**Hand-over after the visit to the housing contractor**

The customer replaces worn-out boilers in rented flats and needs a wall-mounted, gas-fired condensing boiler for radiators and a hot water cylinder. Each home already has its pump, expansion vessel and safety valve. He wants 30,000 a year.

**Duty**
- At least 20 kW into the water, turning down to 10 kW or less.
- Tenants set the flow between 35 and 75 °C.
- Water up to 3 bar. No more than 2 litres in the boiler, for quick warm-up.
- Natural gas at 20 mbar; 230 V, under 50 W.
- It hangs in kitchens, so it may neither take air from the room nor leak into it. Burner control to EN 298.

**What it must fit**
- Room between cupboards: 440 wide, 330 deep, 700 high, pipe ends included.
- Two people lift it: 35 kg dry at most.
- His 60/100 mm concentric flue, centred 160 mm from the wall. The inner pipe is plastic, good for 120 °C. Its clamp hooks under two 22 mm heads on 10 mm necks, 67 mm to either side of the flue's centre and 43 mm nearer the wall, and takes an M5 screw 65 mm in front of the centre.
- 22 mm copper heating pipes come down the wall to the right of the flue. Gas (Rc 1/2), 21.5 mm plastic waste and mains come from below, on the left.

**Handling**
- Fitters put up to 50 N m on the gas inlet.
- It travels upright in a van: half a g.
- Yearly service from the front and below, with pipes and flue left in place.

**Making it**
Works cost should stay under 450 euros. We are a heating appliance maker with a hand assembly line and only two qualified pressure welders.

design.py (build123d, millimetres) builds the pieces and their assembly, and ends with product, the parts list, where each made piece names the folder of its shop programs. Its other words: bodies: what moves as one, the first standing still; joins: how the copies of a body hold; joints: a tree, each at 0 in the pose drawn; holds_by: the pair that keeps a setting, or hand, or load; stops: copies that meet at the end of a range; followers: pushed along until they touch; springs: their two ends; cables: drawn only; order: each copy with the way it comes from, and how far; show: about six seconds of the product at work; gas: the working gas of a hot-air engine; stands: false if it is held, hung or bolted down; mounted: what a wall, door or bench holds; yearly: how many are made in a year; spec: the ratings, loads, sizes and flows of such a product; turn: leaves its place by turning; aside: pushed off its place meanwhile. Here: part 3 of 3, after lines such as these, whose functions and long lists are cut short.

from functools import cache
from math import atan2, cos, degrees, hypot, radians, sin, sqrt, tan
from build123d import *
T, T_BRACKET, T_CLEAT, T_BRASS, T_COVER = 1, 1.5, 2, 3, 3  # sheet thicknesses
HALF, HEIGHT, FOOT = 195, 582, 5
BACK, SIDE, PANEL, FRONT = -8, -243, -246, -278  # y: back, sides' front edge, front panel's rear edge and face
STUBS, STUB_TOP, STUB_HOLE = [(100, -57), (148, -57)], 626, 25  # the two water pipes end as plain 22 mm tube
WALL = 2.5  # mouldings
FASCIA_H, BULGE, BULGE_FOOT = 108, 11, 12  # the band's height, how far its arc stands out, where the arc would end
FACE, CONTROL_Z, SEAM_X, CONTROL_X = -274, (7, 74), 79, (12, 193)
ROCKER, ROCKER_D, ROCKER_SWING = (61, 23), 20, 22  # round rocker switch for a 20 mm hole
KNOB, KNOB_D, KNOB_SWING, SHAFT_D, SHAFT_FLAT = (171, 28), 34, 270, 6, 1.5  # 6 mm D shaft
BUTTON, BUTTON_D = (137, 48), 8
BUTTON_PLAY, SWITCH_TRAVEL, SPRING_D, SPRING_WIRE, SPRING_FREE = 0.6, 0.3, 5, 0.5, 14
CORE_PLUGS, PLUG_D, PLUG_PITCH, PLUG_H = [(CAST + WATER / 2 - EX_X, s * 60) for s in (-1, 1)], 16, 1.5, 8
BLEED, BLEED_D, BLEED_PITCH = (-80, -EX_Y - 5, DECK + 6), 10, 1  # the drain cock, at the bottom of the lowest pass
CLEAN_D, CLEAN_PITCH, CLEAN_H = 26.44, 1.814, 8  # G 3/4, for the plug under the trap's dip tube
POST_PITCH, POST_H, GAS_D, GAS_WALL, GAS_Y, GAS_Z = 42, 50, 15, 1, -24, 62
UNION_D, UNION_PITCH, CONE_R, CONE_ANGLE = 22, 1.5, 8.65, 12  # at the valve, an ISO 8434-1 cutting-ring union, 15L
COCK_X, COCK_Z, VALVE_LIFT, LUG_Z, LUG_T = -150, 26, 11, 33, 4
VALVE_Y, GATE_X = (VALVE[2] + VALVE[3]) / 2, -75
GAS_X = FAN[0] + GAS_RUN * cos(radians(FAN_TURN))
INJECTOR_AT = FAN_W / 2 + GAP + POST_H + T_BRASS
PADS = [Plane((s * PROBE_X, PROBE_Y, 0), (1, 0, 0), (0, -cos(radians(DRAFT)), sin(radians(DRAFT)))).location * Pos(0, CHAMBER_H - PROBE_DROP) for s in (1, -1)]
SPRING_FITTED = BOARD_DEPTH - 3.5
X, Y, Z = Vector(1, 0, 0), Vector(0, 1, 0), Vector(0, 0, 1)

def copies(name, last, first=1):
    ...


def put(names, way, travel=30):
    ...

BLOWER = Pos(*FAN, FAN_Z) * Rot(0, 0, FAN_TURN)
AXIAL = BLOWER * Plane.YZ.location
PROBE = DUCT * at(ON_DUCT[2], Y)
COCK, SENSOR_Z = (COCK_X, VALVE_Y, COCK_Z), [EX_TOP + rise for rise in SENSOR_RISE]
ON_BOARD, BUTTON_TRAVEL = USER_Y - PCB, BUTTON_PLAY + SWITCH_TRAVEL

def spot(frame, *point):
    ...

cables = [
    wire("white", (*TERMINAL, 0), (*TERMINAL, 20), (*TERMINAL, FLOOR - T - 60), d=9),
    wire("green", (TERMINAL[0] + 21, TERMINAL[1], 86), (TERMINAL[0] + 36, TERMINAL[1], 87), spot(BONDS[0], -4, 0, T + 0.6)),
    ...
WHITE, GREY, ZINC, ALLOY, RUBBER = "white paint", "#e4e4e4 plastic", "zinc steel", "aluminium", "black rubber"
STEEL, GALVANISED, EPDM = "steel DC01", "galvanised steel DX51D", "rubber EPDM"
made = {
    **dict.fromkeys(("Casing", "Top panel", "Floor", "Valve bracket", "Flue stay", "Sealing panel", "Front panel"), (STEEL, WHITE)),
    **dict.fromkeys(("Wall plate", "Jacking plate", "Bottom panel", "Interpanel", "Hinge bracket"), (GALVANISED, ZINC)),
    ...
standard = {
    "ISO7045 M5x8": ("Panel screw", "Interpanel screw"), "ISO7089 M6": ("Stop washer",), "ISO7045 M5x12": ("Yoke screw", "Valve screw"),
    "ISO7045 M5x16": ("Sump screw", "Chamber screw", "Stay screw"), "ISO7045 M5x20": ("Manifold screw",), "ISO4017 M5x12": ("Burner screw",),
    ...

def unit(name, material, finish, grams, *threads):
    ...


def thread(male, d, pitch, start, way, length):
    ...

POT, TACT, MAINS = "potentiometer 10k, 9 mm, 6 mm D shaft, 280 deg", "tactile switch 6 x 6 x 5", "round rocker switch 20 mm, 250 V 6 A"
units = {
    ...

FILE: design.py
    "Sensing tube": unit("silicone tube 7 x 4, 140 long", "silicone", "white rubber", 4),
    "Drain cock": unit("drain cock M10 x 1 with hose nipple, thread coated with sealant", "brass", "brass", 20, thread(True, BLEED_D, BLEED_PITCH, (0, 0, 0), -Z, 8)),
    "Drain adaptor": unit("compression coupling for 21.5 mm waste pipe, with clamp nuts and seals", "PP", "white plastic", 14),
    "Trap plug": unit("hollow screw plug G 3/4, thread 7 long, 30 mm hexagon, with seal", "PP", "white plastic", 5, thread(True, CLEAN_D, CLEAN_PITCH, (0, 0, 0), -Z, CLEAN_H - 1)),
    "Cutting ring": unit("cutting ring 15L with support sleeve", "brass", "brass", 5),
    "Cover screw": unit("sealing screw M5 x 12, A2, O-ring under the head", "stainless steel", "stainless steel", 3, thread(True, 5, 0.8, (0, 0, 0), -Z, 12)),

    "Electrode screw": unit("sealing screw M4 x 8, A2, silicone O-ring under the head", "stainless steel", "stainless steel", 2, thread(True, 4, 0.7, (0, 0, 0), -Z, 8)),
    "Panel spacer": unit("spacer 8 x 5.3 x 3", "steel", ZINC, 0.7),
    "Burner plaque": unit("perforated ceramic burner plaque 247 x 134 x 12", "ceramic", "#d9cbb0 ceramic", 330),
    "Front insulation": unit("bonded fibre insulation board 19 mm, long, two slots", "ceramic fibre", "white felt", 66),
    "Rear insulation": unit("bonded fibre insulation board 19 mm, long", "ceramic fibre", "white felt", 68),
    "End insulation": unit("bonded fibre insulation board 19 mm, short", "ceramic fibre", "white felt", 35),
    "Ignition electrode": unit("spark electrode with earth rod, flange and gasket", "ceramic", "white ceramic", 25),
    "Detection electrode": unit("flame ionisation electrode with flange and gasket", "ceramic", "white ceramic", 20),
    "Spark generator": unit("spark generator 230 V 2 W", "PBT-GF30 V0", "black plastic", 75),
    "Flue thermistor": unit("NTC probe 10k, M8, with sealing washer", "stainless steel", "stainless steel", 12, thread(True, 8, 1.25, (0, 0, 0), -Z, 10)),
    "Flow thermistor": unit("NTC sensor 10k with spring clip for 22 mm pipe", "PA6", "red plastic", 8),
    "Overheat thermostat": unit("overheat thermostat 95 C with spring clip for 22 mm pipe", "PA6", "orange plastic", 10),
    "Casting thermostat": unit("disc thermostat with M4 stud, opens on rise", "brass", "brass", 10, thread(True, 4, 0.7, (0, 0, 0), -Z, 5)),
    "Extended screw": unit("hexagon pillar screw M5 x 12, 45 long, A2", "stainless steel", "stainless steel", 21, thread(True, 5, 0.8, (0, 0, 0), -Z, 12)),
    "Core plug": unit("socket plug M16 x 1.5, DIN 906, coated with sealant", "stainless steel", "stainless steel", 11, thread(True, PLUG_D, PLUG_PITCH, (0, 0, 0), Z, PLUG_H)),
    "Flue seal": unit("flue lip seal for 60 mm pipe", "silicone", RUBBER, 5),
    "Star washer": unit("push-on star washer clip 3.2", "spring steel", "blackened steel", 0.3), "Knob clip": unit("push-on star washer clip 9", "spring steel", "blackened steel", 1),
    "Grommet": unit("grommet 16 x 10", EPDM, RUBBER, 1),  # in the floor, the wires are potted in it with silicone
    "Box grommet": unit("grommet 16 x 10 x 2", EPDM, RUBBER, 1),
    "Gas grommet": unit("grommet 22 x 15", "rubber NBR", RUBBER, 1), "Earth lug": unit("toothed ring terminal M4", "brass", "brass", 0.4),
    "Mains connector": unit("five-way mains connector, socket and plug with terminals and cable clamp, 250 V 6 A", "PA6 V0", "black plastic", 45),
    "Mains switch": unit(MAINS, "PA6 V0", "white plastic", 5), "Rocker": unit(MAINS, "PA6 V0", "white plastic", 1),
    "Potentiometer": unit(POT, "PBT-GF30", "blue plastic", 2), "Potentiometer shaft": unit(POT, "acetal (POM)", "black plastic", 1),
    "Reset switch": unit(TACT, "PA6", "black plastic", 0.3), "Reset plunger": unit(TACT, "PA6", "black plastic", 0.1),
}
pieces = {**{name: {"folder": name.lower().replace(" ", "_"), "material": m, "finish": f} for name, (m, f) in made.items()},
          **{name: {"bought": size} for size, names in standard.items() for name in names}, **units}
for name in ("Burner screw", "Stop washer", "Fan nut", *standard["ISO7045 M4x10"], *standard["ISO7045 M5x12"]):  # A2: these sizes lie on stainless steel or brass
    pieces[name].update(material="stainless steel", finish="stainless steel")
pieces["Fan stud"].update(material="stainless steel 420", finish="stainless steel")  # hardened, to clinch into the stainless cover
pieces["Port ring"].update(material=EPDM)  # for hot water
pieces["Hanger"]["folder"] = "turret_stud"
pieces["Injector"]["threads"] = [thread(True, UNION_D, UNION_PITCH, (0, 0, 17), -Z, 11)]
INLET, TO_DUCT = Plane(AXIAL).z_dir, Plane(PROBE).z_dir

NUT_SHEETS = ["Top panel-1", *["Floor-1", "Top panel-1"] * 2, *["Casing-1"] * 2, *["Valve bracket-1"] * 4, "Floor-1", "Flue stay-1"]
ON_FLOW = ["Flow pipe-1", "Yoke-2", "Flow thermistor-1", "Overheat thermostat-1"]

product = {
    "name": "Wall-mounted gas condensing boiler",
    "yearly": 30000,
    "pieces": pieces,
    "bodies": {"casing": ["Casing-1"], "rocker": ["Rocker-1"], "knob": ["Knob-1", "Knob clip-1", "Potentiometer shaft-1"], "button": ["Reset button-1"],
               "contact": ["Reset plunger-1"], "impeller": ["Impeller-1"], "plunger": ["Valve plunger-1"], "plug": ["Cock plug-1"]},
    "joins": [
        *[[c, "Casing-1", "weld"] for c in ("Top panel-1", "Floor-1", "Valve bracket-1")],  # spot welds; sealer closes the seams and corner reliefs
        ["Valve bracket-1", "Floor-1", "weld"], ["Flue stay-1", "Top panel-1", "weld"], ["Diffuser-1", "Burner cover-1", "weld"],  # spot welds
        *[[c, sheet, "weld"] for name, sheet in (("Turret stud", "Top panel-1"), ("Hanger", "Casing-1"), ("Peg", "Sealing panel-1")) for c in copies(name, 2)],  # projection welds
        *[[c, sheet, "press"] for c, sheet in zip(copies("Clinch nut", 13), NUT_SHEETS)], *[[c, "Floor-1", "press"] for c in copies("Floor nut", 8)],  # clinched
        *[[c, sheet, "press"] for c, sheet in zip(copies("Earth stud", 4), ("Floor-1", "Floor-1", "Bottom panel-1", "Front panel-1"))],  # clinched
        *[[c, "Burner cover-1", "press"] for c in copies("Fan stud", 2)], ["Jacking screw-1", "Jacking plate-1", "press"],  # clinched
        ["Badge-1", "Front panel-1", "glue"], ["Data label-1", "Top panel-1", "glue"],
        ["Pipe seal-1", "Top panel-1", "glue"], ["Panel seal-1", "Casing-1", "glue"], ["Trap seal-1", "Floor-1", "glue"], ["Window-1", "User housing-1", "glue"],
        *[[c, "Fascia-1", "clamp"] for c in copies("Star washer", 6)], ["Knob clip-1", "Knob-1", "clamp"],
        ["Yoke-1", "Return pipe-1", "solder"], ["Yoke-2", "Flow pipe-1", "solder"],  # silver brazed with a torch
        ["Injector-1", "Injector plate-1", "solder"], ["Gas coupling-1", "Injector pipe-1", "solder"],  # silver brazed with a torch
        ["Cutting ring-1", "Injector pipe-1", "crimp"],  # swaged on by its nut
        ["Sensing tube-1", "Gas valve-1", "press"], ["Sensing tube-1", "Sensing nipple-1", "press"], ["Drain adaptor-1", "Trap-1", "clamp"],
        ["Flow thermistor-1", "Flow pipe-1", "clamp"], ["Overheat thermostat-1", "Flow pipe-1", "clamp"],
        ["Knob-1", "Potentiometer shaft-1", "press"],  # a push fit: the flat carries the torque and the clip keeps it on
        ["Mains switch-1", "Switch housing-1", "snap"], ["Potentiometer-1", "User board-1", "solder"], ["Reset switch-1", "User board-1", "solder"],
    ],
    "joints": [
        {"name": "switch", "type": "hinge", "on": "casing", "moves": "rocker", "at": [ROCKER[0], FACE + 1, ROCKER[1]], "axis": -X, "range": [0, ROCKER_SWING],
         "holds_by": ["Mains switch-1", "Rocker-1"]},
        {"name": "temperature", "type": "hinge", "on": "casing", "moves": "knob", "at": [KNOB[0], FACE, KNOB[1]], "axis": Y, "range": [-KNOB_SWING / 2, KNOB_SWING / 2],
         "holds_by": ["Potentiometer-1", "Potentiometer shaft-1"]},
        {"name": "reset", "type": "slide", "on": "casing", "moves": "button", "at": [BUTTON[0], FACE, BUTTON[1]], "axis": Y, "range": [0, BUTTON_TRAVEL]},
        {"name": "contact", "type": "slide", "on": "casing", "moves": "contact", "at": [BUTTON[0], ON_BOARD, BUTTON[1]], "axis": Y, "range": [0, SWITCH_TRAVEL]},
        {"name": "cock", "type": "hinge", "on": "casing", "moves": "plug", "at": COCK, "axis": Y, "range": [0, 90], "holds_by": ["Gas cock-1", "Cock plug-1"]},
        {"name": "fan", "type": "hinge", "on": "casing", "moves": "impeller", "at": BLOWER.position, "axis": INLET},
        {"name": "gas", "type": "slide", "on": "casing", "moves": "plunger", "at": [GATE_X, VALVE_Y, GAS_Z], "axis": -Y, "range": [0, VALVE_LIFT]},
    ],
    "stops": [{"joint": "reset", "at": 0, "between": ["Reset button-1", "User housing-1"]}, {"joint": "reset", "at": BUTTON_TRAVEL, "between": ["Reset button-1", "Reset plunger-1"]},
              {"joint": "contact", "at": SWITCH_TRAVEL, "between": ["Reset plunger-1", "Reset switch-1"]},
              *[{"joint": "temperature", "at": s * KNOB_SWING / 2, "between": ["Knob-1", "User housing-1"]} for s in (-1, 1)],
              *[{"joint": "gas", "at": z, "between": ["Valve plunger-1", "Gas valve-1"]} for z in (0, VALVE_LIFT)]],
    "followers": [{"joint": "contact", "between": ["Reset plunger-1", "Reset button-1"], "toward": -1}],
    "springs": [{"copy": "Reset spring-1", "from": ["casing", [BUTTON[0], FACE + SPRING_FITTED, BUTTON[1]]], "to": ["button", [BUTTON[0], FACE, BUTTON[1]]]}],
    "cables": cables,
    "order": [
        put("Casing-1", Z),
        {"group": "top", "steps": [put("Top panel-1", Z), put(copies("Turret stud", 2), Z), put("Clinch nut-1", -Z), put(["Clinch nut-3", "Clinch nut-5"], Y)]},
        {"put": ["@top"], "path": [Z * -535, Y * -260]},
        {"group": "floor", "steps": [put("Floor-1", Z), put(["Clinch nut-2", "Clinch nut-4"], Y), put(["Clinch nut-12", *copies("Floor nut", 8), *copies("Earth stud", 2)], Z)]},
        {"put": ["@floor"], "path": [Z * -50, Y * -260]},
        {"group": "bracket", "steps": [put("Valve bracket-1", Z), put(copies("Clinch nut", 11, 8), Y)]}, {"put": ["@bracket"], "path": [X * 16, Z * -110]},
        {"group": "stay", "steps": [put("Flue stay-1", Z), put("Clinch nut-13", -TO_DUCT)]}, {"put": ["@stay"], "path": [Z * -30, Y * -150]},
        put(copies("Hanger", 2) + copies("Clinch nut", 7, 6), Y),
        {"group": "jack", "steps": [put("Jacking plate-1", Z), put("Jacking screw-1", Y), put("Lock nut-1", -Y)]}, put("@jack", Y), put("Lock nut-2", -Y),
        put("Pipe seal-1", -Z), put(["Data label-1", "Trap seal-1", "Grommet-1", "Gas grommet-1"], Z), put("Panel seal-1", -Y),
        {"group": "burner", "steps": [put("Burner cover-1", Z), put(copies("Fan stud", 2), -Z), put("Diffuser-1", -Z, 40)]},
        {"group": "injector", "steps": [put("Injector plate-1", Z), put("Injector-1", INLET)]},
        {"group": "gas pipe", "steps": [put("Injector pipe-1", Z), put("Injector nut-1", -INLET), put("Gas coupling-1", -INLET), put("Gas washer-1", -INLET)]},
        {"put": ["@gas pipe"], "turn": {"at": [GAS_X, GAS_Y - 2 * GAS_D, GAS_Z + 2 * GAS_D], "axis": X, "angle": 90}, "path": [Z * 110, Y * -260]},
        {"group": "fan", "steps": [put(["Fan-1", "Impeller-1"], Z), put("Venturi gasket-1", INLET), put("Venturi-1", INLET), put(copies("Venturi screw", 3), INLET),
                                   put("@injector", INLET), put(copies("Injector screw", 2), INLET)]},
        {"group": "return", "steps": [put("Return pipe-1", Z), put("Yoke-1", -Z)]},
        {"group": "flow", "steps": [put("Flow pipe-1", Z), put("Yoke-2", -Z), put("Overheat thermostat-1", Z, 330), put("Flow thermistor-1", Z, 330)]},  # their clips snap on from the side
        {"put": ["@flow"], "path": [Z * -75, Y * -260]},
        {"group": "engine", "steps": [
            put("Heat exchanger-1", Z), put(copies("Core plug", 2), -Z), put(["Drain cock-1", "Casting thermostat-1"], -Y), put("Sump gasket-1", -Z), put("Sump-1", -Z),
            put(["Front insulation-1", "Rear insulation-1"], Z), put(copies("End insulation", 2), Z, 60), put("Chamber gasket-1", Z, 60), put("Combustion chamber-1", Z, 60),
            put(copies("Interpanel", 2), Y), put(copies("Sump screw", 10), -Z, 50), put(copies("Chamber screw", 8), Z, 60),
            put("Hatch gasket-1", -Y), put(copies("Stop washer", 3), -Y), put("Sump cover-1", -Y), put(copies("Cover screw", 3), -Y),
            put(["Ignition electrode-1", "Detection electrode-1"], Plane(PADS[0]).z_dir, 60), put(copies("Electrode screw", 4), Plane(PADS[0]).z_dir),
            put("Burner gasket-1", Z), put("Plaque seal-1", Z), put("Burner plaque-1", Z), put("@burner", Z), put(copies("Burner screw", 3) + copies("Extended screw", 3), Z, 60),
            put("Fan gasket-1", Z), put(copies("Stop washer", 5, 4), Z), put("@fan", Z, 300), {"put": copies("Fan nut", 2), "path": [Z * 12, INLET.cross(Z) * 120]},
            put("Manifold gasket-1", Z), put("Flue manifold-1", Z), put(copies("Manifold screw", 2), Z), put("Flue seal-1", Z),
            put(copies("Port ring", 2), Z), put("Flue thermistor-1", TO_DUCT, 50)]},
        {"put": ["@engine"], "path": [Z * 3, Y * -260], "aside": {"Injector nut-1": INLET * 9, **dict.fromkeys(ON_FLOW, Z * 6)}},
        put(copies("Interpanel screw", 2), -Y, 250), put("Stay screw-1", TO_DUCT, 120),
        {"put": ["@return"], "turn": {"at": [*STUBS[0], HEIGHT - T], "axis": -X, "angle": 15}, "path": [Vector(0, -14, -52), Y * -150, Z * -25, Y * -100]},
        {"put": copies("Yoke screw", 4), "path": [Z * 170, Y * -220]}, put("Spark generator-1", TO_DUCT, 90), put(copies("Generator screw", 2), TO_DUCT),
        put(["Mains connector-1", "Sensing nipple-1"], -Z, 100), put(copies("Connector screw", 2), -Z, 100),
        put(copies("Earth lug", 2), -Z, 100), put(copies("Earth nut", 2), -Z, 100),
        {"group": "trap", "steps": [put("Trap-1", Z), put("Trap plug-1", -Z), put("Trap gasket-1", Z), put("Trap lid-1", Z, 90)]},
        put("@trap", -Z, 120), put(copies("Trap screw", 2), -Z), put("Drain adaptor-1", -Z, 50),
        {"group": "user board", "steps": [put("User board-1", Z), put(["Potentiometer-1", "Potentiometer shaft-1"], -Y), put(["Reset switch-1", "Reset plunger-1"], -Y)]},
        {"group": "user control", "steps": [put("User housing-1", Z), put("Window-1", -Y), put("Knob-1", -Y), put("Knob clip-1", Y, 50),
                                            put("Reset button-1", Y, 50), put("Reset spring-1", Y, 50), put("@user board", Y, 50), put(copies("Board screw", 8, 5), Y, 40)]},
        {"group": "switch", "steps": [put("Switch housing-1", Z), put(["Mains switch-1", "Rocker-1"], -Y)]},
        {"group": "controls", "steps": [put("Control box-1", Z), put("Box grommet-1", Y), put("@user control", -Y), put("@switch", -Y), put(copies("Housing screw", 4), -Y),
                                        put("Main board-1", Z, 100), put(copies("Board screw", 4), Z, 100), put("Hinge bracket-1", -X), put("Hinge bracket-2", X)]},
        put("@controls", -Z, 110), put(copies("Box screw", 4), -Z),
        put("Union nut-1", -Y, 120), put("Cutting ring-1", -Y, 120),
        {"group": "valve", "steps": [put(["Gas valve-1", "Valve plunger-1"], Z), put(["Gas cock-1", "Cock plug-1"], -X), put(copies("Cock screw", 2), -X)]},
        {"put": ["@valve"], "path": [Y * -14, Z * -100]}, put(copies("Valve screw", 4), -Y, 110), put("Sensing tube-1", -Z, 100),
        {"group": "sealing panel", "steps": [put("Sealing panel-1", Z), put(copies("Peg", 2), Z)]},
        put(copies("Panel spacer", 4), -Y), put("@sealing panel", -Y, 50), put(copies("Panel screw", 4), -Y),
        {"group": "bottom", "steps": [put("Bottom panel-1", Z), put("Earth stud-3", -Z), put("Earth lug-3", Z), put("Earth nut-3", Z)]},
        put("@bottom", -Z), put(copies("Bottom screw", 4), -Z),
        {"group": "front", "steps": [put("Front panel-1", Z), put("Earth stud-4", -Y), put("Earth lug-4", Y, 40), put("Earth nut-4", Y, 40),
                                     put("Badge-1", -Y), put("Fascia-1", -Y, 50), put(copies("Star washer", 6), Y, 40)]},
        {"put": ["@front"], "turn": {"at": [0, PANEL, HEIGHT - T], "axis": -X, "angle": 4}, "path": [Z * 20, Y * -60]},
        put(copies("Bottom screw", 6, 5), -Z), put("Wall plate-1", -Z, 60),  # the plate is on the wall, and the boiler is lowered onto it
    ],
    "show": [{"move": {"switch": ROCKER_SWING}, "seconds": 0.6}, {"move": {"temperature": 120}, "seconds": 1.4}, {"move": {"reset": BUTTON_TRAVEL}, "seconds": 0.3},
             {"move": {"reset": 0}, "seconds": 0.3}, {"move": {"fan": 720}, "seconds": 1, "steady": True},
             {"move": {"gas": VALVE_LIFT, "fan": 1080}, "seconds": 0.5, "steady": True}, {"light": True, "move": {"fan": 2520}, "seconds": 2, "steady": True}],
    "stands": False,
    "mounted": ["Wall plate-1", "Jacking plate-1"],
    "spec": {
        "size": [2 * (HALF + WALL + 0.7), WALL + BULGE - FRONT, STUB_TOP], "volts": 230, "watts": 38, "ip": 20,
        "hot": {"Heat exchanger-1": 100, "Combustion chamber-1": 140, "Flue manifold-1": 95},  # outer faces; the plaque's flame side reaches 900
        "mates": [["Gas cock-1", "G1/2"]],  # its thread is the tapered Rc 1/2
        "loads": [{"in": "Heat exchanger-1", "bar": 3}],
        "flows": [
            {"of": "water", "bar": 3, "in": [*STUBS[0], HEIGHT - 2 * T], "out": [*STUBS[1], HEIGHT - 2 * T], "bore": 9},  # where the pipes enter the casing
            *[{"of": "gas", "bar": 0.02, "in": [COCK_X, VALVE_Y, 6], "out": spot(AXIAL, 0, 0, INJECTOR_AT - 14),
               "open": {"gas": VALVE_LIFT}, "shut": shut, "bore": 5} for shut in ({"gas": 0}, {"gas": VALVE_LIFT, "cock": 90})],
        ],
    },
}
